I have just visited a university robotics laboratory that studies planar aerial parallel robots. The team needs one rig this year and will assemble and service it themselves. A guarded quadrotor moves a passive two-link chain hung from a bench. The chain's middle hinge is the working point, and there are no motors in the chain.

**What it must do**
- Carry a 0.1 kg tool, hung from a 4 mm hole at the middle hinge, over the whole working range.
- Fly the drone's hinge between 0.5 and 1.45 m from the bench hinge.
- Take off from and land on the floor with the chain attached.
- Hover for 16 minutes on an 11.1 V pack, which the team's chargers suit.
- Report all three hinge angles in steps of 0.1° or finer to an on-board computer. They already program an 85 by 56 mm board with M2.5 holes at 58 by 49 mm.

**What it must stand**
- Reaching the end of any hinge's travel at 1 m/s.
- Touching down at 0.5 m/s.
- A 10 N knock on a rotor guard, without the guard meeting a blade.

**What it must fit**
- A bench bracket with a vertical face, parallel to the chain's plane. It has two M6 threads, 40 mm apart on a level line, 1,030 mm above the floor. The bracket ends 12 mm below them.
- The drone, taken off the chain, goes in a case 700 by 700 by 360 mm inside. The arena's net is cleared for a 1.8 kg drone.
- The arena's cameras track four 14 mm reflective balls with M4 threads.

**Safety and later use**
- The pilot's stop must cut the motors even if the flight controller hangs.
- The pilot must see the drone's heading from outside the net.
- A second drone will later replace the bench end, and the hinge there should carry over.

Use is indoors and dry, with people outside the net while the rotors turn.

# The design

### What the chain asks of the drone

The drone lifts itself and part of the chain and the tool; the bench hinge holds the rest. In a typical pose I estimate 5.6 N from each rotor on the hinge side and 3.4 N from each of the others: 2 × 5.6 + 2 × 3.4 = 18.0 N, or 1.8 kg.

The drone can push its hinge with about 6 N before the nearer rotors run out. At full reach that puts 6 N × 1.63 m = 9.8 N m on a bench-hinge stop. For arrival at 1 m/s I take 14 N m, an estimate to be tested. On its own hinge's stop, the drone's weight puts about 4 N m.

### Main choices

| Choice | Taken | Alternative | Why it loses |
|---|---|---|---|
| Link length | 845 mm | 750 mm | 2 × 750 × sin 75° = 1,449 mm, just short of the reach |
| | | 1,000 mm | the middle hinge meets the floor when its link hangs plumb |
| Propeller | 254 mm | 203 mm | about 25% more rotor power: 26 A and 14 minutes |
| | | 305 mm | with the same gaps, 348 + 2 × 176 = 700 mm: the whole case, before the hinge is added |
| Chain mount | yoke from two motor mounts | boom from the core | 6 N × 0.29 m = 1.7 N m into thin core plates; the yoke reaches 142 mm past the motors, for 0.85 N m on two mounts |
| Hinge bearings | 40 mm apart | both in a 12 mm eye | 590 N × 7 mm = 4.1 N m; 10 N on the far guard puts 5.9 N m on the drone's hinge |
| Link tube | 12 × 0.8 mm | 8 × 0.8 mm | yields at 15 N m, against a load of 14 |

### Reach and landing

The middle hinge opens from 30° to 150°, so the drone's hinge works from 437 to 1,632 mm from the bench hinge. The bench hinge lies 30 mm below the bolts, 1,000 mm above the floor. With link 2 plumb, the middle hinge's axis is 155 mm above the floor. The landed drone's hinge is 134 mm up, so link 1 stands 91° from plumb. With link 2 leaning 40° this grows to 105°. Both end hinges therefore swing 120° one way, and 15° the other.

### Three hinges that share most parts

Each hinge is a fork, a tongue and an 8 mm pin in two flanged bearings. They bear 590 N × 40 mm = 23.6 N m across the chain's plane. A steady 10 N on the far guard at full reach asks 10 N × 2.22 m = 22 N m.

The tongue's bosses reach the inner rings with 0.2 mm of play, so nothing clamps through the balls. Rubber pads, 14 by 12 by 5 mm, end the travel. At 14 N m a pad takes 14 / 0.023 = 610 N, or 3.6 MPa. The tongue's neck sees 143 MPa and the tube 189 MPa, against about 500 MPa at yield.

The bench and drone hinges share one fork with a four-screw foot, so a second drone can take the bench end. The middle hinge has its own fork, with the tool hole in its nose. A magnet in each pin faces a chip with 4,096 steps, or 0.088°, which sits 0.9 mm away on the underside of its sensor board.

### Rotors and power

Size 2216 motors at 880 rpm/V give 0.0108 N m an ampere. The rated 0.14 N m, at 13 A, lifts 8.1 N, and the 0.155 N m peak lifts 9 N. With link 2 over 45° from plumb a rotor needs up to 7.9 N; size 2213, 12 g lighter, is rated at 0.11 N m and lifts only 6.4 N. A throttle limit, still to be set in the autopilot, is to hold the four motors to 14.4 A each, or 58 A; with 1 A for the electronics that is 59 A, within the battery plug's 60 A peak.

A rotor takes 0.155 N m × 785 rad/s = 122 W at 9 N, and power goes with thrust to the power 1.5, so in hover the four shafts take about 176 W. At 80% efficiency, with 10 W of electronics, that is 230 W, or 21 A. Using 85% of 7 Ah gives 17 minutes; a 6 Ah pack, though 64 g lighter, would give 15.6.

The stop channel runs from the pilot's receiver straight to the power board. Transistors there are to switch off the motor rail, whatever the flight controller does. A cut switch on the tower lies in series. The autopilot board has only its plugs yet: its circuit and software are still to be designed, as are the power board's fuses and 5 V converter.

### Guards and frame

Each guard is a 78° band, 23 mm outside the blade tips, on three spokes. A cord joins neighbouring guards. Two orange spindles mark the front arms.

The core and tower are flat plates with tabs and screws, which need no moulds for a single rig. Laminate has half the density of aluminium and doesn't conduct beside the boards. Arms, legs, guards and yoke need stiffness and toughness, so they are 7075.

| Pieces | Material | Process and what it asks |
|---|---|---|
| Core, side plates, decks, shelf, mast plates | phenolic laminate, 2 mm | routed; reliefs beside any tabs |
| Arms, landing frames, yoke | 7075, 5, 1.5 and 4 mm | routed; rounded inside corners |
| Guard carriers | 7075, 6 mm | routed flat, hub sunk, ends tapped |
| Guard bands | 7075, 1 mm | laser-cut flat, then rolled |
| Forks, tongues | 7075 | milled; bores reamed |
| Link tubes | 7075 | sawn; both ends drilled in one jig |
| Hinge pins | 7075 | turned, flats milled, ground |
| Motor mounts, anchor block | 6061 | milled |
| Mast posts, spacers | 6061 | turned |
| Covers, lead drum, encoder housings, markers, lips | PA12 | powder-printed; cavities open for powder |
| Power, autopilot, interface and encoder boards | FR4 | etched and populated |
| Stop and battery pads | NBR rubber | cut from sheet |

Motors, propellers, speed controllers, battery, computer, radios, bearings and reflective balls are bought.

### Leads across moving hinges

The encoder leads of the bench and middle hinges are tied along the links, with slack wherever they cross a hinge and a grip at each end. They and the drone hinge's lead meet in a drum under the yoke, where a small board passes the angles to the computer by USB. That lead is tied at the yoke and along an arm, to keep it out of the propeller above. On the power board, and likewise on the interface board, signal leads of unlike wiring have plugs with different numbers of ways.

### Assembly and service

1. Screw the arms between the core plates, with the power board below and the autopilot above.
2. Fit the shelf and decks to one side plate, close with the other, and add the legs.
3. Add mounts, motors, guard carriers and yoke, then the wiring.
4. Test the stop and the motor directions, and only then fit the guard bands and propellers.
5. Bond the links, and dowel and bolt them while the epoxy is wet.
6. Bolt the anchor to the bench and pin the three hinges in turn.

To draw a pin, take off its encoder, circlip and grub screw. The battery lifts over a lip and slides out once its plug is drawn and its straps are open.

### Check against the brief

| Target | Verdict |
|---|---|
| 0.1 kg tool over the whole range | To be tested: with link 2 over 45° from plumb a rotor needs up to 7.9 N, against 8.1 rated and 9 peak. Such poses are flown on a well-charged pack, as they leave little thrust for steering; how much that needs is still to be worked out |
| 4 mm tool hole | Met: 4 mm, 36 mm from the middle hinge's axis |
| Hinge distance 0.5 to 1.45 m | Met: 0.44 to 1.63 m |
| Floor landing | Met: 91° to 105°, stop at 120°; the middle hinge opens to 145° of its 150° |
| 16 minutes at 11.1 V | To be tested: 17 minutes on paper in a typical pose, one more than asked |
| Angle steps of 0.1° | To be tested: 0.088° with the chip on each sensor board, whose tracks are still to be drawn. So is the circuit of the interface board, which has only its plugs yet and must read all three chips |
| Computer's size and holes | Met: 85 × 56 mm, holes at 58 × 49 mm |
| End of travel at 1 m/s | To be tested, with 14 N m assumed at the bench and middle hinges; the blow on the drone's own hinge must first be worked out |
| Touchdown at 0.5 m/s | To be tested |
| 10 N on a guard | To be tested; 3 to 4 mm estimated, of 23 |
| Bench bracket | Met: M6 bolts 40 mm apart; the fork's top lies 14 mm below the bolts, the bracket's end 12 mm |
| Case 700 × 700 × 360 mm | Met: about 612 × 600 × 319 mm |
| Drone of 1.8 kg | To be tested on a scale: 1.7 kg estimated, which leaves 0.1 kg for the circuits not yet drawn. The whole rig is budgeted at 2.13 kg |
| Independent stop | **Missed** so far: the board, plugs and switch are there, but the model doesn't have the circuit itself. Still to be worked out are the transistors, their drive and cooling at 58 A, and how the circuit tells a stop, a lost link and a broken lead |
| Four reflective balls | Met: four of 14 mm, on M4 screws |
| Visible heading | To be tested from outside the net |
| Second drone later | Met: shared fork, with four M3 holes at 10 × 20 mm on anchor and yoke alike |

Weak spots that stay open:
- The slim links give way to a steady side force, so the rotors must hold the drone in its plane, a task for the autopilot's software.
- Each arm sways with its guard at about 18 Hz, close to the autopilot's 20 Hz on its dampers; filters or dampers must be matched to this.
- The guards cover only the outer side of each rotor. The team must say if that is enough; otherwise the bands must grow.
- The legs and battery hang on four narrow necks of the side plates, with an estimated 63 MPa in a drifting touchdown. The laminate's strength must be checked against this, and the necks widened if it falls short.
- A free fall onto a hinge stop, which the pilot's stop can cause, isn't covered. Its load is to be calculated, and the team asked what damage it may do.

design.py (build123d, millimetres) builds the pieces and their assembly, and ends with product, the parts list, where each made piece names the folder of its shop programs. Its other words: bodies: what moves as one, the first standing still; joins: how the copies of a body hold; joints: a tree, each at 0 in the pose drawn; holds_by: the pair that keeps a setting, or hand, or load; stops: copies that meet at the end of a range; cables: drawn only; order: each copy with the way it comes from, and how far; show: about six seconds of the product at work; stands: false if it is held, hung or bolted down; mounted: what a wall, door or bench holds; part_of: the larger machine; yearly: how many are made in a year; spec: the ratings, loads, sizes and flows of such a product; drives: what moves each axis; tools: tool points with their payload; balances: it walks, flies, swims or balances. Part 1 of 3:

FILE: design.py
"""Aerial parallel robot: a guarded quadrotor that works a passive two-link chain from a bench anchor."""

import math

from build123d import *


# Chain and pose
LINK = 845  # hinge to hinge
LINK_1_LEAN, LINK_2_LEAN = 46, 22  # from plumb
ROLL = 3  # of the drone, hinge side up
J1_X, J1_Z = 290, -24  # from the middle of the upper core plate
SWING_OUT, SWING_IN = 120, 15  # J1 and J2, either side of plumb; landing on the floor takes 91 to 105
OPEN_LEAST, OPEN_MOST = 30, 150  # apex

# Holes
CLEAR_M2, CLEAR_M25, CLEAR_M3, CLEAR_M4, CLEAR_M6 = 2.2, 2.7, 3.2, 4.3, 6.6
LEAD_IN, DRILL_POINT = 0.3, 0.3  # a 118 degree point is 0.3 of its diameter long

# Routed plates and their joints: two tabs and a screw, which takes a bonded square nut in laminate and a tapped hole in aluminium
PLATE, THICK_PLATE, LEG_T = 2, 4, 1.5
SLOT_PLAY, LOOSE_PLAY, RELIEF_R = 0.2, 0.5, 1.1  # routed; laser-cut or printed
NUT_SEAT, SCREW_SLOT, NUT_SLOT = 4, 9, 1.7  # from the plate's edge, and the slot's width
TAB_LEAD_IN, EDGE_THREAD = 0.4, 8
SQUARE_NUT, SQUARE_NUT_T = 5, 1.6
DECK_JOINT, ARM_JOINT, LEG_JOINT = (12, 36), (8, 28), (8, 24)  # tab length and pitch
BRACE = 4.5

# Core and tower; heights are those of each plate's underside
TOWER_HALF, TOWER_DEPTH, TOWER_TOP, WAIST = 45, 100, 100, 30
UPPER_CORE_Z, LOWER_CORE_Z, COMPUTER_DECK_Z, TOP_DECK_Z, SHELF_Z = -2, -30, 44, 94, -98
DECK_LEVELS = (LOWER_CORE_Z, UPPER_CORE_Z, SHELF_Z, COMPUTER_DECK_Z, TOP_DECK_Z)
EAR_REACH, EAR_HALF = 74, 9
BOARD_PITCH = 30.5  # the standard M3 square of small flight boards
RISER_X, RISER_Y, LEAD_WINDOW_Y = 31, 12, 30  # cable ways through the core
SWITCH_Z, SWITCH_BUSH = -15, 6
BAY_HALF, BAY_TOP, BAY_BOTTOM = 69, -60, -104
BAY_VENT, BAY_VENT_Z = (40, 15), -45  # beside the power board; the battery bay and the legs hang on the necks at its ends
LEG_JOINT_Z = (BAY_TOP + BAY_BOTTOM) / 2
LEG_INNER, LEG_OUTER, LEG_SHOULDER, FOOT_Z = 40, 83, -82, -158
SHOE_L, SHOE_D, SHOE_WALL, SHOE_GRIP = 35, 6, 1.2, 4  # a hollow rubber edging under each leg
LEG_TOE, LEG_END = LEG_INNER + 6, FOOT_Z + SHOE_D

# Mast
MAST_POSTS_X, MAST_POST, POST_D = (-2, 14), 36, 6
SPACER, POST_THREAD = 18, 9.5
MAST_Z = TOP_DECK_Z + PLATE + MAST_POST
COMPASS_Z = MAST_Z + PLATE + SPACER
GPS_X, GPS_SIZE, GPS_H, GPS_PAD = -11, 38, 13, 2
COMPASS_X, COMPASS_L, COMPASS_W, COMPASS_H = 19, 28, 18, 7

# Arms
ROTOR_R = 210
ARM_ANGLES = (-45, 45, 135, 225)
ARM_ROOT, ARM_JOINT_R, ARM_TAPER_END, ARM_TIP = 27, 50, 169, 191
ARM_T, ARM_CHORD, ARM_ROOT_CHORD = 5, 2.5, 3.5  # 4.5 N/mm sideways at the motor, which sways with its guard at 18 Hz
ARM_EDGES = [(UPPER_CORE_Z, 1), (LOWER_CORE_Z + PLATE, -1)]  # height of each edge that a core plate lies on, and the way it looks
MOUNT_TOP, MOUNT_T, CLEVIS_H, CLEVIS_W, CLEVIS_START = 2, 4, 12, 12, 171
CLEVIS_SLOT, CLEVIS_SLOT_END = ARM_T + 0.1, 193.6
CLEVIS_SCREWS_R, CLEVIS_SCREW_Z = (176, 186), MOUNT_TOP - CLEVIS_H / 2
HEADING_R, HEADING_Z, HEADING_L, HEADING_D = 138, -9, 52, 26
ARM_TIE_R = 167
ROOT_TIE_R, YOKE_TIE_R = 66, 45  # from the drone's centre and from the motor; these ties keep the interface board's lead out of the propeller above it
SHELL = 1.2  # wall of printed pieces

# Guards; a knock of 10 N on the top rail takes 4 of the 23 between band and blade tip
GUARD_R, GUARD_T, GUARD_ARC, GUARD_BOTTOM, GUARD_TOP = 150, 1, 78, -8, 80
GUARD_WINDOWS, GUARD_BAR, GUARD_END_BAR, GUARD_RAIL, GUARD_EAR = 5, 6, 10, 10, 6
GUARD_STEP = (GUARD_ARC - math.degrees((2 * GUARD_END_BAR - GUARD_BAR) / GUARD_R)) / GUARD_WINDOWS
GUARD_WINDOW_ANGLES = [GUARD_STEP * (k - (GUARD_WINDOWS - 1) / 2) for k in range(GUARD_WINDOWS)]
GUARD_WINDOW_W = GUARD_R * math.radians(GUARD_STEP) - GUARD_BAR
GUARD_BREAK = 0.2  # every edge, on both faces: the band is too limp to be tumbled, and is brushed by hand before it is rolled
CORD_ANGLE, CORD_Z, CORD_HOLE = GUARD_ARC / 2 + 1, GUARD_TOP - GUARD_RAIL / 2, 2
SPOKE_ANGLES, SPOKE_W, SPOKE_H = (-37, 0, 37), 2, 6  # on edge; the outer two stand behind the end bars
SPOKE_BOSS, HUB_RING, HUB_SHIFT, HUB_OPEN = (11, 5.5), 16, 3.5, 5
HUB_SEAT_D = 28.4  # takes the mount's platform
CARRIER_Z = MOUNT_TOP - MOUNT_T - PLATE
GUARD_SCREW_Z = CARRIER_Z + SPOKE_H / 2
MARKER_R, MARKER_D, MARKER_THREAD, DECK_MARKER = 126, 14, 11, (-22, -38)

# Outrunner motor, size 2216; heights are from the base's underside
MOTOR_D, BASE_T, MOTOR_SHAFT_D, MOTOR_CLEAR_D = 28, 5, 4, 10.5
MOTOR_HOLES = [(r * math.cos(math.radians(a)), r * math.sin(math.radians(a))) for r, a in ((9.5, 45), (8, 135), (9.5, 225), (8, 315))]  # the standard M3 pairs, 19 and 16 apart
BASE_VENT_R, BASE_VENT_D, LEAD_NOTCH, STATOR_LEAD = 10, 6, 6.4, 17  # the sleeved phase leads reach so far from the axis
STATOR_D, STATOR_HUB_D, STACK_Z, STACK, COIL_END, TEETH, AIR_GAP = 22, 13.4, 8.5, 16, 2, 12, 0.3
RING_Z, RING_TOP, BELL_CEILING, BELL_HUB_D, BELL_HUB_Z, BELL_TOP = 6, 28, 27.5, 14, 31, 37
BELL_VENTS, BELL_VENT_R, BELL_VENT_D = 6, 9.4, 4
STUD_D, STUD_L = 5, 17  # M5 propeller seat
PROP_D, PROP_PITCH, PROP_HUB = 254, 119, 8  # 10 x 4.7 inch
BLADE = ((4, 7, 4), (18, 15, 3), (40, 26, 2.2), (65, 29, 1.8), (90, 25, 1.4), (112, 17, 1.1), (123, 9, 0.9), (PROP_D / 2, 3, 0.6))  # radius, chord, thickness

# Yoke and interface unit
YOKE_Z, YOKE_W, YOKE_X, YOKE_KNEE_Y = CARRIER_Z - THICK_PLATE, 8, 243, 122
YOKE_BREAK = 0.3  # milled on both faces: the yoke is too long to be tumbled
DRUM_Y, DRUM_Z, DRUM_D, DRUM_DEPTH, DRUM_BOX = -42, -58, 72, 16, 44
DRUM_SCREWS_Z, DRUM_POST_PITCH, DRUM_POST_H, DRUM_POST_D, DRUM_WINDOW_X = (4, 12), 33, 6, 5.5, 28

# Flanged bearing F688ZZ, static rating 590 N
BEARING_BORE, BEARING_D, BEARING_W, BEARING_FLANGE_D, BEARING_FLANGE_T, INNER_RING_D = 8, 16, 5, 18, 1.1, 10.4
SHAFT_D, SEAT_D = BEARING_BORE - 0.01, BEARING_D - 0.01  # g6 pins, N7 seats

# Hinges; each pin lies along y. Their bearings stand 40 apart, and so bear 23 N m across the chain's plane
FORK_W, CHEEK_R = 43, 10.5
BEARING_FACE = FORK_W / 2 + BEARING_FLANGE_T
FORK_GAP = 2 * (BEARING_FACE - BEARING_W)
FORK_CORNER_R, SCOOP_R = 3.5, 5.5  # inside corners
BARREL_D, BARREL_L = 11, FORK_GAP - 0.2  # the tongue's own bosses reach the inner rings, and nothing clamps through the balls
EYE_R, NECK_T, NECK_W, NECK_END = 7.5, 7, 12, 32
PAD_START, PAD_END, PAD_T = 16, 30, 5  # a rubber pad on each flat of the neck; 14 N m squeezes it by a third, 4 degrees, and metal meets at 8
STOP_FACE = NECK_T / 2 + PAD_T  # the forks' flat stop faces lie so far from the tongue's axis
FOOT_TOP, FOOT_T, FOOT_BACK, FOOT_FRONT = YOKE_Z - J1_Z, 5, -18, 1
HORN_T, HORN_TIP, HORN_FRONT = 4.5, 2.5, -11  # the foot fork's two stop horns
FOOT_HOLES = [(x, y) for x in (-14, -4) for y in (-10, 10)]
APEX_R, APEX_WINDOW, APEX_SHOULDER, APEX_CHAMFER, APEX_ROOT_R, TOOL_R, NOSE_R = 12, 15.5, 20.5, 4, 2, 36, 4.5
TOOL_HOLE = 4
TUBE_D, TUBE_WALL, SOCKET_BORE, TUBE_END = 12, 0.8, 12.2, 40.5  # epoxy fills the play
SOCKET_D, SOCKET_START, SOCKET_FLOOR, SOCKET_END = 15, 38, 40, 66
SOCKET_BLANK = SOCKET_D / 2 + 0.5  # half the square from which a socket is rounded
CROSS_BOLT, DOWEL = 58, 47  # from the hinge; the dowel, in reamed holes, clocks each end within 0.1 degree
DOWEL_D, DOWEL_L, PRESS, DOWEL_PLAY = 3, 16, 0.02, 0.02
PIN_FLATS, PIN_HEAD_TOP, PIN_TIP, PIN_LEAD_IN, MAGNET_D, MAGNET_T, GLUE_PLAY = 9, 27, -25, 0.6, 6, 2.5, 0.05  # magnetised across its diameter
GRUB_ANGLE, GRUB_L, GRUB_FLAT_R, GRUB_FLAT_W = 60, 4, 3.5, 4  # from the neck; the screw seats in a closed flat, so that the magnet turns with the tongue
CLIP_GROOVE_D, CLIP_GROOVE_W, CLIP_T, CLIP_D = 6, 0.8, 0.7, 12  # DIN 6799
CLIP_Z = -BEARING_FACE - CLIP_GROOVE_W
ENCODER_R, ENCODER_H, ENCODER_BOARD_T, ENCODER_PLUG_Y, ENCODER_GRIP_Y = 12.5, 8, 1, 6.5, 19
ENCODER_SCREWS, ENCODER_THREAD, ENCODER_EAR_R, FOOT_ENCODER_TURN, APEX_ENCODER_TURN = ((8, 8), (-8, 8)), 5, 3, 45, 90
ANGLE_SENSOR = (4.9, 6, 1.6)  # under the encoder's board, 0.9 from the magnet
LINK_1_TIES, LINK_2_TIES, COUPLER_Z, COUPLER_L = (78, 250, 430), (78, 420, 720), 152, 34  # from the apex

# Anchor; heights are from J2, and x is the fork's
ANCHOR_W, ANCHOR_DEPTH, ANCHOR_TOP, ANCHOR_HEEL_Z, ANCHOR_X = 56, 30, 38, 8, -12
ANCHOR_BOLT_PITCH, ANCHOR_BOLT_Z = 40, 30
ANCHOR_BOLTS_X = [ANCHOR_X + side * ANCHOR_BOLT_PITCH / 2 for side in (-1, 1)]
ANCHOR_HEEL_X, ANCHOR_COUNTERBORE = FOOT_BACK - 0.1, 6
ANCHOR_SLOT_W, ANCHOR_SLOT_TOP, ANCHOR_SEAT_Z = 16, 25, 31  # room for the fork's horn and the pad; the fork screws' seat

# Boards and units
BOARD_T = 1.6
POWER_BOARD, POWER_BOARD_Z = (76, 64), LOWER_CORE_Z - SPACER - BOARD_T
POWER_TAB_W, POWER_TAB_Y = 34, 48  # the battery plug and the signal plugs stand out past the core on two tabs, where fingers reach them
XT30_X, XT30_OUT, XT60_OUT = 24, 11, 18  # how far a mated plug stands past the board's edge
XT30_PINS, XT60_PINS = (5, 8, 1.9), (7.2, 10, 2.7)  # pitch, distance from the edge and hole, to the plugs' standard
POWER_PLUGS = [(x, 3 - POWER_TAB_Y, 0) for x in (-11.5, -1, 10.5)]  # autopilot, stop circuit, computer
AUTOPILOT, DAMPER_H, PLUG_ROW, PLUG_HALF_PITCH = 48, 8, 20, 5
DAMPER_D, DAMPER_WALL, DAMPER_BARB_D, WEIGHT = 9, 0.5, 4.6, (22, 22, 4)  # four hollow silicone balls carry board and weight, 25 g, at 20 Hz sideways and 40 Hz upright
AUTOPILOT_PLUGS = [(x * PLUG_HALF_PITCH, y * PLUG_ROW, 90 + 90 * y) for x, y in ((1, -1), (1, 1), (-1, 1), (-1, -1))] + [(x * PLUG_ROW, y * PLUG_HALF_PITCH, 180 - 90 * x) for x in (-1, 1) for y in (-1, 1)]
COVER = (58, 72, 34)  # the board has 3.8 to sway in on each side
COVER_SCREW, COVER_PEG_X, COVER_PEG_Y, PEG_D = (-20, -49), 20, 39.5, 2.4  # the screw lies outside the decks, open from above
BROACH_NUT_HOLE = 4.2
INTERFACE_BOARD = 40
INTERFACE_PLUGS = [(-5, -15, 0), (5, -15, 0), (15, 0, 90), (-15, 0, 270)]  # J2, J3, J1, computer
PLUG_PITCH, PLUG_ENDS, PLUG_W, PLUG_H = 1.25, 4.5, 4.25, 7.3  # JST GH, mated; a socket is longer than its row of pins by its ends
SIGNAL_WAYS, USB_WAYS, STOP_WAYS, COMPUTER_WAYS = 4, 5, 5, 6  # on the power and interface boards, leads of unlike pin-out have unlike plugs and can't be swapped
COMPUTER, COMPUTER_HOLES, COMPUTER_SPACER = (56, 85), (49, 58), 5
COMPUTER_Z = COMPUTER_DECK_Z + PLATE + COMPUTER_SPACER
CONTROLLER_R, CONTROLLER_Z, CONTROLLER = 93, -12, (28, 15, 5)
CONTROLLER_TIE_R = CONTROLLER_R - 3  # inboard of the phase wires
RECEIVER, RECEIVER_Z = (36, 14, 9), 66
RADIO, RADIO_Y = (25, 33, 8), 26
BATTERY = (66, 112, 30)
BATTERY_PAD, BATTERY_PAD_X = (5, 96, 1), 29.5
BATTERY_LIP, LIP_PEG_PITCH = (24, 6, 7), 16
BATTERY_Z, LIP_Y = SHELF_Z + PLATE + BATTERY_PAD[2], BATTERY[1] / 2 + LOOSE_PLAY + BATTERY_LIP[1] / 2
MOTOR_WIRE, BATTERY_WIRE, CHAIN_LEAD = 2.3, 4.5, 3  # over the insulation: 18 AWG, 12 AWG and four cores
LEAD_GRIP = CHAIN_LEAD - 0.4  # a notch that a lead is pressed into, for strain relief
STRAP_Y, STRAP_W, STRAP_T = 34, 16, 1

BASE = (Align.CENTER, Align.CENTER, Align.MIN)
TOP = (Align.CENTER, Align.CENTER, Align.MAX)


def polar(radius, angle):
    return radius * math.cos(math.radians(angle)), radius * math.sin(math.radians(angle))


def mirrored(half):
    """A whole outline from its right half, given from the bottom up."""
    return [*half, *[(-x, y) for x, y in reversed(half)]]


def rounded(points, radius):
    with BuildSketch() as sketch:
        Polygon(*points, align=None)
        fillet(sketch.vertices(), radius)
    return sketch.sketch


def section(points):
    """Half section of a turned piece, from (radius, z)."""
    with BuildSketch(Plane.XZ) as sketch:
        Polygon(*points, align=None)
    return sketch.sketch


def belted(circles):
    """The outline of a belt drawn anticlockwise round circles (x, y, radius)."""
    spans = []
    for (ax, ay, ar), (bx, by, br) in zip(circles, circles[1:] + circles[:1]):
        out = math.degrees(math.atan2(by - ay, bx - ax) - math.acos((ar - br) / math.hypot(bx - ax, by - ay)))
        spans.append((Vector(ax, ay) + polar(ar, out), Vector(bx, by) + polar(br, out)))
    with BuildSketch() as sketch:
        with BuildLine():
            for (start, end), (following, _) in zip(spans, spans[1:] + spans[:1]):
                Line(start, end)
                TangentArc(end, following, tangent=end - start)
        make_face()
    return sketch.sketch


def braced(width, height):
    """Four windows that leave a diagonal cross."""
    slope = math.degrees(math.atan2(height, width))
    with BuildSketch() as sketch:
        Rectangle(width, height)
        for angle in (slope, -slope):
            Rectangle(2 * width + 2 * height, BRACE, rotation=angle, mode=Mode.SUBTRACT)
        fillet(sketch.vertices(), 2)
    return sketch.sketch


def nut_slot():
    """The T-slot for a screw and its square nut, running in along -x from an edge at the origin."""
    with BuildSketch() as sketch:
        SlotOverall(2 * SCREW_SLOT + CLEAR_M25, CLEAR_M25)
        with Locations((-NUT_SEAT - NUT_SLOT / 2, 0)):
            SlotCenterToCenter(SQUARE_NUT, NUT_SLOT, rotation=90)
    return sketch.sketch


def add_tabs(places, joint, nut=True):
    """Two tabs with rounded tips and reliefs, and a nut slot between them, at each place on an edge that faces +x."""
    length, pitch = joint
    slot = nut_slot()
    with Locations(*places):
        with GridLocations(0, pitch, 1, 2):
            RectangleRounded(2 * PLATE, length, TAB_LEAD_IN)
            with GridLocations(0, length + 2 * RELIEF_R, 1, 2):
                Circle(RELIEF_R, mode=Mode.SUBTRACT)
        if nut:
            add(slot, mode=Mode.SUBTRACT)


def cut_tab_slots(places, joint):
    """Two slots along x for a thin plate's tabs, and the screw hole between them, at each place."""
    length, pitch = joint
    with Locations(*places):
        Circle(CLEAR_M25 / 2, mode=Mode.SUBTRACT)
        with GridLocations(pitch, 0, 2, 1):
            SlotCenterToCenter(length - 0.6, PLATE + SLOT_PLAY, mode=Mode.SUBTRACT)


def cut_edge_thread():
    """A blind M2.5 hole, down from the origin."""
    Cylinder(2.5 / 2, EDGE_THREAD, align=TOP, mode=Mode.SUBTRACT)
    Cylinder(2.05 / 2, EDGE_THREAD + 1, align=TOP, mode=Mode.SUBTRACT)


def add_peg():
    """A printed peg with a tapered tip, down through a plate."""
    Cylinder(PEG_D / 2, PLATE - TAB_LEAD_IN, align=TOP)
    with Locations((0, 0, TAB_LEAD_IN - PLATE)):
        Cone(PEG_D / 2 - TAB_LEAD_IN, PEG_D / 2, TAB_LEAD_IN, align=TOP)


def cut_motor_holes():
    Circle(MOTOR_CLEAR_D / 2, mode=Mode.SUBTRACT)
    with Locations(*MOTOR_HOLES):
        Circle(CLEAR_M3 / 2, mode=Mode.SUBTRACT)


DECK_EDGES = [Pos(TOWER_HALF, 0), Pos(-TOWER_HALF, 0) * Rot(0, 0, 180)]


def make_core_plate():
    length, pitch = ARM_JOINT
    root = TOWER_HALF - EAR_HALF * math.sqrt(2)
    ear = [(TOWER_HALF, root), *[tuple(Vector(EAR_REACH, y).rotate(Axis.Z, 45))[:2] for y in (-EAR_HALF, EAR_HALF)], (root, TOWER_HALF)]
    lug = rounded([(-10, 10), (-4.5, -5), (4.5, -5), (10, 10)], 2)
    with BuildPart() as part:
        with BuildSketch() as sketch:
            add(rounded([tuple(Vector(p).rotate(Axis.Z, 90 * k))[:2] for k in range(4) for p in ear], 3))
            with Locations(*[Rot(0, 0, turn) * Pos(*COVER_SCREW) for turn in (0, 180)]):
                add(lug)
                Circle(BROACH_NUT_HOLE / 2, mode=Mode.SUBTRACT)
            fillet([v for v in sketch.vertices() if math.isclose(abs(v.Y), TOWER_HALF) and abs(v.X) < root - 2], 2)
            add_tabs(DECK_EDGES, DECK_JOINT)
            with PolarLocations(ARM_JOINT_R, 4, 45):
                Circle(CLEAR_M25 / 2, mode=Mode.SUBTRACT)
                with GridLocations(pitch, 0, 2, 1):
                    Rectangle(length + SLOT_PLAY, ARM_T + SLOT_PLAY, mode=Mode.SUBTRACT)
                    with GridLocations(length + SLOT_PLAY - 1.5, ARM_T + SLOT_PLAY - 1.5, 2, 2):
                        Circle(RELIEF_R, mode=Mode.SUBTRACT)
            with GridLocations(BOARD_PITCH, BOARD_PITCH, 2, 2):
                Circle(CLEAR_M3 / 2, mode=Mode.SUBTRACT)
            with GridLocations(2 * COVER_PEG_X, 2 * COVER_PEG_Y, 2, 2):
                Circle(CLEAR_M25 / 2, mode=Mode.SUBTRACT)
            with GridLocations(2 * RISER_X, 2 * RISER_Y, 2, 2):
                RectangleRounded(8, 10, 3, mode=Mode.SUBTRACT)
            with GridLocations(0, 2 * LEAD_WINDOW_Y, 1, 2):
                RectangleRounded(26, 10, 3, mode=Mode.SUBTRACT)
            RectangleRounded(20, 36, 6, mode=Mode.SUBTRACT)
        extrude(amount=PLATE)
    return part.part


def arm_edges(r):
    """Heights of the arm's lower and upper edge on its taper."""
    share = (r - EAR_REACH) / (ARM_TAPER_END - EAR_REACH)
    low = LOWER_CORE_Z + PLATE
    return low + share * (MOUNT_TOP - CLEVIS_H - low), UPPER_CORE_Z + share * (MOUNT_TOP - UPPER_CORE_Z)


def make_arm():
    stations = [(ARM_ROOT, *arm_edges(EAR_REACH)), (EAR_REACH, *arm_edges(EAR_REACH)), (ARM_TAPER_END, *arm_edges(ARM_TAPER_END)), (ARM_TIP, *arm_edges(ARM_TAPER_END))]
    low = lambda r: (r, arm_edges(r)[0] + ARM_CHORD)
    high = lambda r: (r, arm_edges(r)[1] - ARM_CHORD)
    bottom, top = arm_edges(EAR_REACH)
    with BuildPart() as part:
        with BuildSketch():
            add(rounded([(r, z) for r, z, _ in stations] + [(r, z) for r, _, z in reversed(stations)], 1.5))
            add_tabs([Pos(ARM_JOINT_R, z) * Rot(0, 0, 90 * side) for z, side in ARM_EDGES], ARM_JOINT, nut=False)
            for window in ([low(74), low(103), high(74)], [low(107), high(107), high(78)], [low(109), high(136), high(109)], [low(113), low(140), high(140)], [low(142), low(165), high(165), high(142)]):
                add(rounded(window, 1.5), mode=Mode.SUBTRACT)
            with Locations((ARM_JOINT_R, (top + bottom) / 2)):
                with GridLocations(23, 0, 2, 1):
                    RectangleRounded(18, top - bottom - 2 * ARM_ROOT_CHORD, 3, mode=Mode.SUBTRACT)
            with Locations(*[(r, CLEVIS_SCREW_Z) for r in CLEVIS_SCREWS_R]):
                Circle(CLEAR_M25 / 2, mode=Mode.SUBTRACT)
        extrude(amount=ARM_T)
        with Locations(*[Pos(ARM_JOINT_R, z, ARM_T / 2) * Rot(-90 * side, 0, 0) for z, side in ARM_EDGES]):
            cut_edge_thread()
    return part.part


def make_side_plate():
    """The top face looks into the tower, and leads the decks' tabs in."""
    half = [(BAY_HALF, BAY_BOTTOM), (BAY_HALF, BAY_TOP), (WAIST, LOWER_CORE_Z - 6), (WAIST, 6), (TOWER_DEPTH / 2, 12), (TOWER_DEPTH / 2, TOWER_TOP)]
    bays = ((27, 40, 26), (70, 40, 38), (-74, 50, 36))  # height, width and depth of each pair of braced bays
    with BuildPart() as part:
        with BuildSketch():
            add(rounded(mirrored(half), 3))
            add_tabs([Pos(BAY_HALF, LEG_JOINT_Z), Pos(-BAY_HALF, LEG_JOINT_Z) * Rot(0, 0, 180)], LEG_JOINT)
            cut_tab_slots([(0, z + PLATE / 2) for z in DECK_LEVELS], DECK_JOINT)
            for z, width, height in bays:
                windows = braced(width, height)
                with Locations((width / 2 + 3, z), (-width / 2 - 3, z)):
                    add(windows, mode=Mode.SUBTRACT)
            with Locations((0, SWITCH_Z)):
                Circle(SWITCH_BUSH / 2 + 0.1, mode=Mode.SUBTRACT)
                with GridLocations(34, 0, 2, 1):
                    RectangleRounded(14, 16, 3, mode=Mode.SUBTRACT)
            with Locations((0, BAY_VENT_Z)):
                SlotOverall(*BAY_VENT, mode=Mode.SUBTRACT)
        extrude(amount=PLATE)
        slots = [wire for wire in part.faces().sort_by(Axis.Z)[-1].inner_wires() if wire.bounding_box().size.Y < CLEAR_M25 - 0.1]
        chamfer([edge for wire in slots for edge in wire.edges()], TAB_LEAD_IN)
    return part.part


def make_computer_deck():
    with BuildPart() as part:
        with BuildSketch():
            RectangleRounded(2 * TOWER_HALF, TOWER_DEPTH - 14, 4)
            add_tabs(DECK_EDGES, DECK_JOINT)
            add(braced(40, 72), mode=Mode.SUBTRACT)
            with GridLocations(*COMPUTER_HOLES, 2, 2):
                Circle(CLEAR_M25 / 2, mode=Mode.SUBTRACT)
            with GridLocations(2 * RISER_X + 4, 2 * RISER_Y + 6, 2, 2):
                RectangleRounded(13, 17, 3, mode=Mode.SUBTRACT)
        extrude(amount=PLATE)
    return part.part


def make_top_deck():
    with BuildPart() as part:
        with BuildSketch():
            RectangleRounded(2 * TOWER_HALF, TOWER_DEPTH - 10, 4)
            add_tabs(DECK_EDGES, DECK_JOINT)
            with Locations(*[(x, 0) for x in MAST_POSTS_X]):
                Circle(CLEAR_M3 / 2, mode=Mode.SUBTRACT)
            with Locations(DECK_MARKER):
                Circle(CLEAR_M4 / 2, mode=Mode.SUBTRACT)
            with Locations((-27, 23), (27, 23)):
                RectangleRounded(22, 32, 4, mode=Mode.SUBTRACT)
            with Locations((14, -23)):
                RectangleRounded(48, 32, 4, mode=Mode.SUBTRACT)
            with Locations((-27, -18)):
                RectangleRounded(22, 22, 4, mode=Mode.SUBTRACT)
        extrude(amount=PLATE)
    return part.part


def make_battery_shelf():
    with BuildPart() as part:
        with BuildSketch() as sketch:
            RectangleRounded(2 * TOWER_HALF, BATTERY[1], 4)
            RectangleRounded(BATTERY_LIP[0], 2 * LIP_Y + BATTERY_LIP[1], 2)
            fillet([v for v in sketch.vertices() if math.isclose(abs(v.Y), BATTERY[1] / 2) and abs(v.X) < BATTERY_LIP[0]], 2)
            with GridLocations(LIP_PEG_PITCH / 2, 2 * LIP_Y, 3, 2):
                Circle(CLEAR_M25 / 2, mode=Mode.SUBTRACT)
            add_tabs(DECK_EDGES, DECK_JOINT)
            windows = braced(52, 46)
            with GridLocations(0, 52, 1, 2):
                add(windows, mode=Mode.SUBTRACT)
            with GridLocations(BATTERY[0] + 3, 2 * STRAP_Y, 2, 2):
                SlotCenterToCenter(STRAP_W + 1, 3, rotation=90, mode=Mode.SUBTRACT)
        extrude(amount=PLATE)
    return part.part


def make_battery_lip():
    with BuildPart() as part:
        with BuildSketch():
            RectangleRounded(*BATTERY_LIP[:2], 2)
        extrude(amount=BATTERY_LIP[2])
        chamfer(part.edges().group_by(Axis.Z)[-1], 1)
        Hole(1.7 / 2)
        with GridLocations(LIP_PEG_PITCH, 0, 2, 1):
            add_peg()
    return part.part


def make_battery_pad():
    with BuildPart() as part:
        with BuildSketch():
            RectangleRounded(*BATTERY_PAD[:2], 1)
        extrude(amount=BATTERY_PAD[2])
    return part.part


def make_landing_frame():
    joint_x = TOWER_HALF + PLATE / 2
    half = [(LEG_INNER + 2, BAY_BOTTOM), (LEG_TOE, LEG_END), (LEG_OUTER, LEG_END), (LEG_OUTER, LEG_SHOULDER), (62, LEG_SHOULDER), (53, BAY_TOP), (LEG_INNER, BAY_TOP), (LEG_INNER, SHELF_Z + 1)]
    with BuildPart() as part:
        with BuildSketch():
            add(rounded(mirrored(half), 3))
            cut_tab_slots([Pos(x, LEG_JOINT_Z) * Rot(0, 0, 90) for x in (-joint_x, joint_x)], LEG_JOINT)
            with Locations((-64, -127), (64, -127)):
                RectangleRounded(26, 38, 4, mode=Mode.SUBTRACT)
        extrude(amount=LEG_T)
    return part.part


def make_mast_plate():
    with BuildPart() as part:
        with BuildSketch():
            with Locations((GPS_X + 6, 0)):
                RectangleRounded(GPS_SIZE + 12, GPS_SIZE, 5)
            with Locations(*[(x, 0) for x in MAST_POSTS_X]):
                Circle(CLEAR_M3 / 2, mode=Mode.SUBTRACT)
        extrude(amount=PLATE)
    return part.part


def make_compass_plate():
    with BuildPart() as part:
        with BuildSketch():
            with Locations((COMPASS_X - 5, 0)):
                RectangleRounded(COMPASS_L + 10, COMPASS_W, 4)
            Circle(CLEAR_M3 / 2, mode=Mode.SUBTRACT)
        extrude(amount=PLATE)
    return part.part


def make_guard_carrier():
    """Three spokes on edge, from a hub whose floor is clamped under the motor mount."""
    length, width = SPOKE_BOSS
    with BuildPart() as part:
        with BuildSketch() as sketch:
            add(belted([(0, 0, MOTOR_D / 2), (HUB_SHIFT, 0, HUB_RING)]))
            with Locations(*[Rot(0, 0, a) for a in SPOKE_ANGLES]):
                Rectangle(GUARD_R - length, SPOKE_W, align=(Align.MIN, Align.CENTER))
                with Locations((GUARD_R, 0)):
                    Polygon(*[(x, side * y) for side in (1, -1) for x, y in ((1, width / 2), (-length, width / 2), (-length - 4, SPOKE_W / 2))[::side]], align=None)
            with Locations((MARKER_R, 0)):
                Circle(4)
            fillet([v for v in sketch.vertices() if v.X > HUB_SHIFT and math.hypot(v.X, v.Y) < MOTOR_D], 2.2)
            fillet([v for v in sketch.vertices() if abs(math.hypot(v.X - MARKER_R, v.Y) - 4) < 0.01], 2.2)
            Circle(GUARD_R, mode=Mode.INTERSECT)
            with Locations((MARKER_R, 0)):
                Circle(CLEAR_M4 / 2, mode=Mode.SUBTRACT)
            cut_motor_holes()
        extrude(amount=SPOKE_H)
        with BuildSketch(Plane.XY.offset(PLATE)):
            Circle(HUB_SEAT_D / 2)
            with Locations((HUB_OPEN, 0)):
                Rectangle(MOTOR_D, 2 * MOTOR_D, align=(Align.MAX, Align.CENTER))
        extrude(amount=SPOKE_H, mode=Mode.SUBTRACT)
        with Locations(*[Rot(0, 0, a) * Pos(GUARD_R, 0, SPOKE_H / 2) * Rot(0, 90, 0) for a in SPOKE_ANGLES]):
            cut_edge_thread()
    return part.part


def make_yoke():
    motor = polar(ROTOR_R, 45)
    leg = math.dist(motor, (YOKE_X, YOKE_KNEE_Y))
    with BuildPart() as part:
        with BuildSketch() as sketch:
            with Locations((YOKE_X, 0)):
                SlotCenterToCenter(2 * YOKE_KNEE_Y, YOKE_W, rotation=90)
            for side in (-1, 1):
                with Locations(((motor[0] + YOKE_X) / 2, side * (motor[1] + YOKE_KNEE_Y) / 2)):
                    SlotCenterToCenter(leg, YOKE_W, rotation=-side * math.degrees(math.asin((motor[1] - YOKE_KNEE_Y) / leg)))
                with Locations((motor[0], side * motor[1])):
                    Circle(MOTOR_D / 2)
            Polygon((YOKE_X, -24), (J1_X + FOOT_FRONT, -14), (J1_X + FOOT_FRONT, 14), (YOKE_X, 24), align=None)
            fillet([v for v in sketch.vertices() if abs(v.Y) < YOKE_KNEE_Y - 1 or v.X < YOKE_X - YOKE_W], 4)
            add(rounded([(YOKE_X + 2, -17), (J1_X + FOOT_BACK, -11), (J1_X + FOOT_BACK, 11), (YOKE_X + 2, 17)], 3), mode=Mode.SUBTRACT)
            with Locations(*[Rot(0, 0, a) * Pos(ROTOR_R, 0) for a in ARM_ANGLES[:2]]):
                cut_motor_holes()
            with Locations(*[(J1_X + x, y) for x, y in FOOT_HOLES], *[(YOKE_X, DRUM_Y - z) for z in DRUM_SCREWS_Z]):
                Circle(CLEAR_M3 / 2, mode=Mode.SUBTRACT)
        extrude(amount=THICK_PLATE)
        rims = [wire for face in part.faces().filter_by(Axis.Z) for wire in face.wires() if wire.bounding_box().size.X > CLEAR_M4]
        chamfer([edge for wire in rims for edge in wire.edges()], YOKE_BREAK)
    return part.part


def make_guard_band():
    ear = math.degrees(GUARD_EAR / GUARD_R)
    with BuildPart() as part:
        for bottom, arc in ((GUARD_BOTTOM, GUARD_ARC), (GUARD_TOP - GUARD_RAIL, GUARD_ARC + 2 * ear)):
            with BuildSketch(Plane.XZ.rotated((0, 0, -arc / 2))):
                with Locations((GUARD_R, bottom)):
                    Rectangle(GUARD_T, GUARD_TOP - bottom, align=Align.MIN)
            revolve(axis=Axis.Z, revolution_arc=arc)
        facing = lambda angles, z: [Plane((*polar(GUARD_R, a), z), x_dir=(*polar(1, a + 90), 0), z_dir=(*polar(1, a), 0)) for a in angles]
        with BuildSketch(*facing(GUARD_WINDOW_ANGLES, (GUARD_TOP + GUARD_BOTTOM) / 2)):
            RectangleRounded(GUARD_WINDOW_W, GUARD_TOP - GUARD_BOTTOM - 2 * GUARD_RAIL, 3)
        with BuildSketch(*facing(SPOKE_ANGLES, GUARD_SCREW_Z)):
            Circle((2.5 + LOOSE_PLAY) / 2)
        with BuildSketch(*facing((-CORD_ANGLE, CORD_ANGLE), CORD_Z)):
            Circle(CORD_HOLE / 2)
        extrude(amount=3, both=True, mode=Mode.SUBTRACT)
        chamfer([edge for face in part.faces().sort_by(SortBy.AREA)[-2:] for edge in face.edges()], GUARD_BREAK)
    return part.part


def mount_plan():
    with BuildSketch() as plan:
        Circle(MOTOR_D / 2)
        Rectangle(ROTOR_R - CLEVIS_START, CLEVIS_W, align=(Align.MAX, Align.CENTER))
        fillet(plan.vertices().filter_by_position(Axis.X, -MOTOR_D / 2, -1), FORK_CORNER_R)
        fillet(plan.vertices().group_by(Axis.X)[0], 1)
    return plan.sketch


def make_motor_mount():
    with BuildPart() as part:
        with BuildSketch():
            add(mount_plan())
            with Locations((CLEVIS_START - ROTOR_R, 0)):
                SlotOverall(2 * (CLEVIS_SLOT_END - CLEVIS_START), CLEVIS_SLOT, mode=Mode.SUBTRACT)
            cut_motor_holes()
        extrude(amount=-CLEVIS_H)
        with Locations((0, 0, -MOUNT_T)):
            Cylinder(MOTOR_D / 2 + 0.5, CLEVIS_H, align=TOP, mode=Mode.SUBTRACT)
        with Locations(*[Pos(r - ROTOR_R, 0, -CLEVIS_H / 2) * Rot(90, 0, 0) for r in CLEVIS_SCREWS_R]):
            Cylinder(2.5 / 2, 2 * CLEVIS_W, mode=Mode.SUBTRACT)
            Cylinder(CLEAR_M25 / 2, CLEVIS_W, align=BASE, mode=Mode.SUBTRACT)
    return part.part


def disc(d, height, bore=0):
    with BuildPart() as part:
        Cylinder(d / 2, height, align=BASE)
        if bore:
            Hole(bore / 2)
    return part.part


def make_mast_post():
    with BuildPart() as part:
        Cylinder(POST_D / 2, MAST_POST, align=BASE)
        chamfer(part.edges().filter_by(GeomType.CIRCLE), LEAD_IN)
        with Locations(Pos(0, 0, MAST_POST), Rot(180, 0, 0)):
            Cylinder(3 / 2, POST_THREAD, align=TOP, mode=Mode.SUBTRACT)
            Cylinder(2.5 / 2, POST_THREAD + 2, align=TOP, mode=Mode.SUBTRACT)
    return part.part


def make_spacer():
    with BuildPart() as part:
        Cylinder(POST_D / 2, SPACER, align=BASE)
        chamfer(part.edges().filter_by(GeomType.CIRCLE), LEAD_IN)
        Hole(CLEAR_M3 / 2)
    return part.part


def make_heading_marker():
    """A hollow orange spindle that straddles a front arm from below."""
    half, r = HEADING_L / 2, HEADING_D / 2
    under = [(x, arm_edges(HEADING_R + x)[0] - HEADING_Z - 0.1) for x in (-half - 1, half + 1)]
    with BuildPart() as part:
        for length, end, middle, mode in ((half, 6, r, Mode.ADD), (half - 4, 6.5, r - SHELL, Mode.SUBTRACT)):
            with BuildSketch():
                with BuildLine():
                    Polyline((-length, end), (-length, 0), (length, 0), (length, end))
                    ThreePointArc((length, end), (0, middle), (-length, end))
                make_face()
            revolve(axis=Axis.X, mode=mode)
        with BuildSketch(Plane.XZ):
            Polygon(*under, (half + 1, HEADING_D), (-half - 1, HEADING_D), align=None)
        extrude(amount=(ARM_T + LOOSE_PLAY) / 2, both=True, mode=Mode.SUBTRACT)
    return part.part


def make_autopilot_cover():
    """One of two like halves; each lifts off two pegs and slides out of the tower's open side."""
    width, depth, height = COVER
    with BuildPart() as part:
        with BuildSketch():
            RectangleRounded(width, depth, 4)
        extrude(amount=height)
        fillet(part.edges().group_by(Axis.Z)[-1], 3)
        offset(amount=-SHELL, openings=part.faces().sort_by(Axis.Z)[0])
        with BuildSketch():
            RectangleRounded(2 * COVER_PEG_X + 8, 2 * COVER_PEG_Y + 5, 2)
            with Locations(Vector(COVER_SCREW) + (0, 5)):
                SlotCenterToCenter(10, 7, rotation=90)
            Rectangle(width, depth - SHELL, mode=Mode.SUBTRACT)
            with Locations(COVER_SCREW):
                Circle(2.9 / 2, mode=Mode.SUBTRACT)
        extrude(amount=PLATE)
        with Locations(*[(side * COVER_PEG_X, -COVER_PEG_Y) for side in (-1, 1)]):
            add_peg()
        with BuildSketch(Plane.YZ):  # the leads leave by a notch in each side
            RectangleRounded(2 * RISER_Y + 6, 2 * (height - 6), 3)
        extrude(amount=width, both=True, mode=Mode.SUBTRACT)
        split(bisect_by=Plane.XZ.offset(LOOSE_PLAY / 2))
    return part.part


def make_interface_drum():
    """A round tray in which the leads turn, with the board's box in its middle and a hanger on top."""
    hanger = YOKE_Z - DRUM_Z
    with BuildPart() as part:
        Cylinder(DRUM_D / 2, DRUM_DEPTH, align=BASE)
        with BuildSketch():
            Rectangle(YOKE_W + 2, hanger, align=(Align.CENTER, Align.MIN))
        extrude(amount=DRUM_DEPTH)
        with BuildSketch(Plane.XY.offset(SHELL)):
            Circle(DRUM_D / 2 - SHELL)
            RectangleRounded(DRUM_BOX, DRUM_BOX, 4, mode=Mode.SUBTRACT)
            RectangleRounded(DRUM_BOX - 2 * SHELL, DRUM_BOX - 2 * SHELL, 4 - SHELL)
            with GridLocations(DRUM_POST_PITCH, DRUM_POST_PITCH, 2, 2):
                Circle(DRUM_POST_D / 2, mode=Mode.SUBTRACT)
        extrude(amount=DRUM_DEPTH, mode=Mode.SUBTRACT)
        with BuildSketch(Plane.XY.offset(DRUM_POST_H)):
            Rectangle(INTERFACE_BOARD, INTERFACE_BOARD)
        extrude(amount=DRUM_DEPTH, mode=Mode.SUBTRACT)
        with BuildSketch(Plane.XY.offset(DRUM_POST_H + 1)):  # cable notches
            Rectangle(DRUM_BOX + 2, 10)
            with Locations(polar(DRUM_D / 2, 132)):
                Rectangle(9, 12)
            with Locations(*[(x, -DRUM_BOX / 2) for x, _, _ in INTERFACE_PLUGS[:2]]):
                Rectangle(LEAD_GRIP, 4 * SHELL)
        extrude(amount=DRUM_DEPTH, mode=Mode.SUBTRACT)
        with BuildSketch():
            with Locations((DRUM_WINDOW_X, 0)):
                RectangleRounded(7, 10, 2)
            with Locations((0, -DRUM_WINDOW_X - 1.5)):
                RectangleRounded(15, 8, 2)
        extrude(amount=SHELL, mode=Mode.SUBTRACT)
        with GridLocations(DRUM_POST_PITCH, DRUM_POST_PITCH, 2, 2):
            Hole(1.7 / 2)
        with Locations(*[Pos(0, hanger, z) * Rot(-90, 0, 0) for z in DRUM_SCREWS_Z]):
            Hole(2.2 / 2, 11)
    return part.part


def make_interface_lid():
    with BuildPart() as part:
        with BuildSketch():
            RectangleRounded(DRUM_BOX, DRUM_BOX, 4)
        extrude(amount=SHELL)
        with GridLocations(DRUM_POST_PITCH, DRUM_POST_PITCH, 2, 2):
            Cylinder(DRUM_POST_D / 2, DRUM_DEPTH - DRUM_POST_H - BOARD_T, align=TOP)
            Hole(2.5 / 2)
    return part.part


def beside(angle, along, off):
    """A point along a line that leaves the hinge at an angle from +x, and off to its left."""
    return tuple(Vector(along, off).rotate(Axis.Z, angle))[:2]


def encoder_holes(turn, side):
    """Where an encoder's two screws lie on the cheek at that side of y, as (x, z)."""
    return [(x, -side * y) for x, y in (beside(turn, *screw) for screw in ENCODER_SCREWS)]


FOOT_ENCODER_HOLES, APEX_ENCODER_HOLES = encoder_holes(FOOT_ENCODER_TURN, -1), encoder_holes(APEX_ENCODER_TURN, 1)


def cut_hinge_holes(screws, encoder_side):
    """Bearing seats through both cheeks of a fork, and the encoder's two M2 holes in one."""
    across = Rot(-90 * encoder_side, 0, 0)
    with Locations(across):
        Cylinder(SEAT_D / 2, FORK_W, mode=Mode.SUBTRACT)
    with Locations(*[Pos(x, encoder_side * FORK_W / 2, z) * across for x, z in screws]):
        Cylinder(2 / 2, ENCODER_THREAD, align=TOP, mode=Mode.SUBTRACT)
        Cylinder(1.6 / 2, ENCODER_THREAD + 1, align=TOP, mode=Mode.SUBTRACT)
    with Locations(*[Pos(0, side * FORK_W / 2, 0) * Rot(-90 * side, 0, 0) for side in (-1, 1)]):
        Cone(SEAT_D / 2, SEAT_D / 2 + LEAD_IN, LEAD_IN, align=TOP, mode=Mode.SUBTRACT)


def foot_cheek():
    return belted([(FOOT_FRONT - 2, FOOT_TOP - 2, 2), (FOOT_BACK + 2, FOOT_TOP - 2, 2), (*FOOT_ENCODER_HOLES[1], ENCODER_EAR_R), (0, 0, CHEEK_R)])


def foot_profile():
    """The foot with its two horns; a scoop leads from each stop face round to the cheek."""
    outer, inner = SWING_OUT - 90, -SWING_IN - 90
    scoop = math.sqrt((CHEEK_R + SCOOP_R) ** 2 - (STOP_FACE - SCOOP_R) ** 2)
    on_cheek = [Vector(beside(angle, scoop, side * (STOP_FACE - SCOOP_R))).normalized() * CHEEK_R for angle, side in ((inner, -1), (outer, 1))]
    heel, root = beside(inner, PAD_END, -STOP_FACE), (FOOT_FRONT + 2, FOOT_TOP)
    with BuildSketch() as profile:
        with BuildLine():
            Polyline(beside(outer, scoop, STOP_FACE), beside(outer, PAD_END, STOP_FACE), beside(outer, PAD_END, STOP_FACE + HORN_TIP), beside(outer, PAD_START, STOP_FACE + HORN_T), root,
                     (FOOT_BACK, FOOT_TOP), (FOOT_BACK, heel[1]), heel, beside(inner, scoop, -STOP_FACE))
            RadiusArc(beside(inner, scoop, -STOP_FACE), on_cheek[0], SCOOP_R)
            RadiusArc(*on_cheek, -CHEEK_R)
            RadiusArc(on_cheek[1], beside(outer, scoop, STOP_FACE), SCOOP_R)
        make_face()
        fillet(profile.vertices().sort_by_distance((*root, 0))[0], SCOOP_R)
        fillet(profile.vertices().sort_by_distance((FOOT_BACK, FOOT_TOP, 0))[0], 2)
    return profile.sketch


def make_foot_fork():
    profile, cheek = foot_profile(), foot_cheek()
    with BuildPart() as part:
        with BuildSketch(Plane.XZ):
            add(profile)
        extrude(amount=NECK_W / 2, both=True)
        with BuildSketch(Plane.XZ):
            add(cheek)
        extrude(amount=FORK_W / 2, both=True)
        with BuildSketch(Plane.YZ.offset(HORN_FRONT)):
            with Locations((0, FOOT_TOP - FOOT_T)):
                RectangleRounded(FORK_GAP, 2 * FORK_W, SCOOP_R, align=(Align.CENTER, Align.MAX))
        extrude(amount=FORK_W, mode=Mode.SUBTRACT)
        with BuildSketch(Plane.YZ):
            with Locations(*[(side * (FORK_GAP + NECK_W) / 4, FOOT_TOP - FOOT_T) for side in (-1, 1)]):
                RectangleRounded((FORK_GAP - NECK_W) / 2, 2 * FORK_W, SCOOP_R, align=(Align.CENTER, Align.MAX))
        extrude(amount=FOOT_BACK, mode=Mode.SUBTRACT)
        cut_hinge_holes(FOOT_ENCODER_HOLES, -1)
        with Locations(*[(x, y, FOOT_TOP) for x, y in FOOT_HOLES]):
            Hole(3 / 2, FOOT_T + 2)
    return part.part


def apex_profile():
    """Socket, ring and nose; the two slopes on the +x side are the stop faces."""
    shut, wide = [[beside(90 - opening, along, side * STOP_FACE) for along in (4, PAD_END)] for opening, side in ((OPEN_LEAST, 1), (OPEN_MOST, -1))]
    nose = [Vector(0, -TOOL_R) + polar(NOSE_R, a) for a in (-40, 197)]
    with BuildSketch() as profile:
        with BuildLine():
            Polyline(nose[0], *wide[::-1], *shut, (SOCKET_BLANK, NECK_END), (SOCKET_BLANK, SOCKET_END), (-SOCKET_BLANK, SOCKET_END), (-SOCKET_BLANK, APEX_SHOULDER), (-APEX_R, APEX_R), (-APEX_R, -APEX_R), nose[1])
            RadiusArc(nose[1], nose[0], -NOSE_R)
        make_face()
        Circle(APEX_R)
        fillet([v for v in profile.vertices() if math.isclose(math.hypot(v.X, v.Y), APEX_R, abs_tol=0.01) and abs(v.Y) > 1], SCOOP_R)
        fillet(profile.vertices().sort_by_distance((-SOCKET_BLANK, APEX_SHOULDER, 0))[0], SCOOP_R)
    return profile.sketch


def make_apex_fork():
    """A closed frame: its two cross bars tie the cheeks and carry the stop faces."""
    profile = apex_profile()
    with BuildPart() as part:
        with BuildSketch(Plane.XZ):
            add(profile)
            with Locations((0, -TOOL_R)):
                Circle(TOOL_HOLE / 2, mode=Mode.SUBTRACT)
        extrude(amount=FORK_W / 2, both=True)
        with BuildSketch(Plane.YZ) as front:
            Rectangle(FORK_W, 2 * APEX_SHOULDER)
            chamfer(front.vertices(), APEX_CHAMFER)
            Rectangle(NECK_W, 2 * SOCKET_END)
            fillet([v for v in front.vertices() if math.isclose(abs(v.X), NECK_W / 2) and math.isclose(abs(v.Y), APEX_SHOULDER)], APEX_ROOT_R)
            with Locations((0, NECK_END)):
                Rectangle(2 * SOCKET_BLANK, SOCKET_END, align=(Align.CENTER, Align.MIN))
            RectangleRounded(FORK_GAP, 2 * APEX_WINDOW, FORK_CORNER_R, mode=Mode.SUBTRACT)
        extrude(amount=2 * APEX_R, both=True, mode=Mode.INTERSECT)
        cut_hinge_holes(APEX_ENCODER_HOLES, 1)
        cut_socket()
    return part.part


def cut_socket():
    """Rounds the socket and bores it for a link tube, with the holes for dowel and bolt."""
    r, rim = SOCKET_BORE / 2, SOCKET_D / 2
    revolve(section([(rim, NECK_END), (2 * rim, NECK_END), (2 * rim, SOCKET_END), (rim, SOCKET_END)]), Axis.Z, mode=Mode.SUBTRACT)
    revolve(section([(0, SOCKET_FLOOR - DRILL_POINT * SOCKET_BORE), (r, SOCKET_FLOOR), (r, SOCKET_END - 0.5), (r + 0.5, SOCKET_END), (0, SOCKET_END)]), Axis.Z, mode=Mode.SUBTRACT)
    for z, d in ((DOWEL, DOWEL_D - PRESS), (CROSS_BOLT, CLEAR_M3)):
        with Locations(Pos(0, 0, z) * Rot(90, 0, 0)):
            Cylinder(d / 2, 2 * SOCKET_D, mode=Mode.SUBTRACT)


def tongue_profile():
    flare = NECK_END + (SOCKET_START - NECK_END) * (SOCKET_BLANK - NECK_T / 2) / (SOCKET_D / 2 - NECK_T / 2)
    with BuildSketch() as profile:
        Polygon(*mirrored([(NECK_T / 2, 0), (NECK_T / 2, NECK_END), (SOCKET_BLANK, flare), (SOCKET_BLANK, SOCKET_END)]), align=None)
        Circle(EYE_R)
        fillet([v for v in profile.vertices() if math.isclose(abs(v.X), NECK_T / 2)], SCOOP_R)
    return profile.sketch


def make_tongue():
    with BuildPart() as part:
        with BuildSketch(Plane.XZ):
            add(tongue_profile())
        extrude(amount=SOCKET_BLANK, both=True)
        with Locations(*[(0, side * (NECK_W + SOCKET_D) / 2, NECK_END) for side in (-1, 1)]):
            Box(2 * SOCKET_D, SOCKET_D, 2 * NECK_END, align=TOP, mode=Mode.SUBTRACT)
        with BuildSketch(Plane.XZ):
            Circle(BARREL_D / 2)
        extrude(amount=BARREL_L / 2, both=True)
        with Locations(Rot(90, 0, 0)):
            Cylinder(BEARING_BORE / 2, 2 * BARREL_L, mode=Mode.SUBTRACT)
        chamfer([edge for k in (0, -1) for edge in part.edges().group_by(Axis.Y)[k]], LEAD_IN)
        with Locations(Rot(0, GRUB_ANGLE, 0)):
            Cylinder(3 / 2, EYE_R + 1, align=BASE, mode=Mode.SUBTRACT)
        cut_socket()
    return part.part


def make_link_tube():
    with BuildPart() as part:
        with BuildSketch(Plane.XY.offset(TUBE_END)):
            Circle(TUBE_D / 2)
            Circle(TUBE_D / 2 - TUBE_WALL, mode=Mode.SUBTRACT)
        extrude(amount=LINK - 2 * TUBE_END)
        for near, d in ((DOWEL, DOWEL_D + DOWEL_PLAY), (CROSS_BOLT, CLEAR_M3)):
            with Locations(*[Pos(0, 0, z) * Rot(90, 0, 0) for z in (near, LINK - near)]):
                Cylinder(d / 2, 2 * TUBE_D, mode=Mode.SUBTRACT)
    return part.part

def make_hinge_pin():
    r, head, pocket, groove = SHAFT_D / 2, INNER_RING_D / 2, (MAGNET_D + GLUE_PLAY) / 2, CLIP_GROOVE_D / 2
    with BuildPart() as part:
        revolve(section([(0, PIN_TIP), (r - PIN_LEAD_IN, PIN_TIP), (r, PIN_TIP + PIN_LEAD_IN), (r, CLIP_Z), (groove, CLIP_Z), (groove, -BEARING_FACE), (r, -BEARING_FACE), (r, BEARING_FACE),
                         (head, BEARING_FACE), (head, PIN_HEAD_TOP), (pocket, PIN_HEAD_TOP), (pocket, PIN_HEAD_TOP - MAGNET_T), (0, PIN_HEAD_TOP - MAGNET_T)]), Axis.Z)
        with GridLocations(PIN_FLATS + 2, 0, 2, 1):
            Box(2, INNER_RING_D, PIN_HEAD_TOP, align=BASE, mode=Mode.SUBTRACT)
        with Locations((GRUB_FLAT_R, 0)):
            Box(2, BEARING_BORE, GRUB_FLAT_W, align=(Align.MIN, Align.CENTER, Align.CENTER), mode=Mode.SUBTRACT)
    return part.part


def make_stop_pad():
    with BuildPart() as part:
        with BuildSketch():
            RectangleRounded(PAD_END - PAD_START, NECK_W, 1)
        extrude(amount=PAD_T)
    return part.part


def encoder_outline():
    return belted([(0, 0, ENCODER_R), *[(*screw, ENCODER_EAR_R) for screw in ENCODER_SCREWS]])


def make_encoder_housing():
    """Its bore centres it on the bearing's flange."""
    with BuildPart() as part:
        with BuildSketch():
            add(encoder_outline())
            Circle((BEARING_FLANGE_D + 0.3) / 2, mode=Mode.SUBTRACT)
            with Locations(*ENCODER_SCREWS):
                Circle(2.4 / 2, mode=Mode.SUBTRACT)
        extrude(amount=ENCODER_H)
        lead = ENCODER_H + ENCODER_BOARD_T + PLUG_W / 2
        with Locations((0, -ENCODER_GRIP_Y)):
            Box(8, ENCODER_GRIP_Y - ENCODER_R + 2, 4, align=(Align.CENTER, Align.MIN, Align.MIN))
            Box(8, 4, lead + CHAIN_LEAD, align=(Align.CENTER, Align.MIN, Align.MIN))
            with Locations((0, 0, lead - CHAIN_LEAD / 2)):
                Box(LEAD_GRIP, 10, 10, align=BASE, mode=Mode.SUBTRACT)
    return part.part


def anchor_outline():
    with BuildSketch() as outline:
        with Locations((ANCHOR_X, ANCHOR_HEEL_Z)):
            RectangleRounded(ANCHOR_W, ANCHOR_TOP - ANCHOR_HEEL_Z, 4, align=(Align.CENTER, Align.MIN))
    return outline.sketch


def make_anchor_block():
    with BuildPart() as part:
        with BuildSketch(Plane.XZ):
            add(anchor_outline())
        extrude(amount=ANCHOR_DEPTH / 2, both=True)
        with Locations((ANCHOR_HEEL_X, 0, FOOT_TOP)):  # the fork lies against the heel that this leaves
            Box(ANCHOR_W, FORK_W, FOOT_TOP, align=(Align.MIN, Align.CENTER, Align.MAX), mode=Mode.SUBTRACT)
        with BuildSketch(Plane.XY.offset(FOOT_TOP)):
            with Locations((FOOT_FRONT, 0)):
                RectangleRounded(ANCHOR_W, ANCHOR_SLOT_W, FORK_CORNER_R, align=(Align.MIN, Align.CENTER))
        extrude(amount=ANCHOR_SLOT_TOP - FOOT_TOP, mode=Mode.SUBTRACT)
        with Locations(*[(x, y, ANCHOR_TOP) for x, y in FOOT_HOLES]):
            CounterBoreHole(CLEAR_M3 / 2, ANCHOR_COUNTERBORE / 2, ANCHOR_TOP - ANCHOR_SEAT_Z)
        with Locations(*[Pos(x, 0, ANCHOR_BOLT_Z) * Rot(90, 0, 0) for x in ANCHOR_BOLTS_X]):
            Hole(CLEAR_M6 / 2)
    return part.part


def board(width, depth, pitch, hole):
    with BuildPart() as part:
        with BuildSketch():
            RectangleRounded(width, depth, 3)
            with GridLocations(pitch, pitch, 2, 2):
                Circle(hole / 2, mode=Mode.SUBTRACT)
        extrude(amount=BOARD_T)
    return part.part


def make_power_board():
    with BuildPart() as part:
        with BuildSketch() as sketch:
            Rectangle(*POWER_BOARD)
            Rectangle(POWER_TAB_W, 2 * POWER_TAB_Y)
            fillet([v for v in sketch.vertices() if abs(v.X) > POWER_TAB_W], 3)
            fillet([v for v in sketch.vertices() if math.isclose(abs(v.X), POWER_TAB_W / 2)], 1.5)
            with GridLocations(BOARD_PITCH, BOARD_PITCH, 2, 2):
                Circle(CLEAR_M3 / 2, mode=Mode.SUBTRACT)
        extrude(amount=BOARD_T)
        for (pitch, inset, hole), edge, plugs in ((XT30_PINS, POWER_BOARD[1] / 2, [(x * XT30_X, y) for x in (-1, 1) for y in (-1, 1)]), (XT60_PINS, POWER_TAB_Y, [(0, 1)])):
            with Locations(*[(x, side * (edge - inset), BOARD_T) for x, side in plugs]):
                with GridLocations(pitch, 0, 2, 1):
                    Hole(hole / 2)
    return part.part


def make_autopilot_board():
    return board(AUTOPILOT, AUTOPILOT, BOARD_PITCH, CLEAR_M3)


def make_interface_board():
    return board(INTERFACE_BOARD, INTERFACE_BOARD, DRUM_POST_PITCH, CLEAR_M25)


def make_encoder_board():
    with BuildPart() as part:
        with BuildSketch():
            add(encoder_outline())
            with Locations(*ENCODER_SCREWS):
                Circle(CLEAR_M2 / 2, mode=Mode.SUBTRACT)
        extrude(amount=ENCODER_BOARD_T)
    return part.part


# Bought units
def make_motor_base():
    """The motor's fixed part: its base, and the wound stator that shows through the vents."""
    with BuildPart() as part:
        Cylinder(MOTOR_D / 2, BASE_T, align=BASE)
        chamfer(part.edges().filter_by(GeomType.CIRCLE), LEAD_IN)
        with BuildSketch():
            with Locations(*MOTOR_HOLES):
                Circle(3 / 2)
            with Locations(*[polar(BASE_VENT_R, a) for a in (-90, 0, 90)]):
                Circle(BASE_VENT_D / 2)
            with Locations((-MOTOR_D / 2, 0)):
                SlotCenterToCenter(MOTOR_D - 2 * BASE_VENT_R, LEAD_NOTCH)
        extrude(amount=BASE_T, mode=Mode.SUBTRACT)
        Cylinder(STATOR_HUB_D / 2 - 1, STACK_Z, align=BASE)
        with BuildSketch(Plane.XY.offset(STACK_Z)):
            Circle(STATOR_D / 2)
            Circle(STATOR_D / 2 - 0.9, mode=Mode.SUBTRACT)
            with PolarLocations(STATOR_D / 2, TEETH, 180 / TEETH):
                Rectangle(3, 1.2, mode=Mode.SUBTRACT)
            with PolarLocations(STATOR_D / 2 - 2.7, TEETH):
                Rectangle(4.4, 1.6)
            Circle(STATOR_HUB_D / 2)
        extrude(amount=STACK)
        with BuildSketch(*[Plane((*polar(STATOR_HUB_D / 2 + 0.3, 360 * k / TEETH), STACK_Z + STACK / 2), x_dir=(0, 0, 1), z_dir=(*polar(1, 360 * k / TEETH), 0)) for k in range(TEETH)]):
            SlotOverall(STACK + 2 * COIL_END, 3.4)
        extrude(amount=2.8)
        with BuildSketch(Plane.XZ):
            Polygon((-STATOR_LEAD, 0.4), (-8.8, 0.4), (-8.8, STACK_Z - 1), (-10.6, STACK_Z - 1), (-10.6, BASE_T), (-STATOR_LEAD, BASE_T), align=None)
        extrude(amount=2.6, both=True)
        Hole(MOTOR_SHAFT_D / 2 + 0.02)
    return part.part
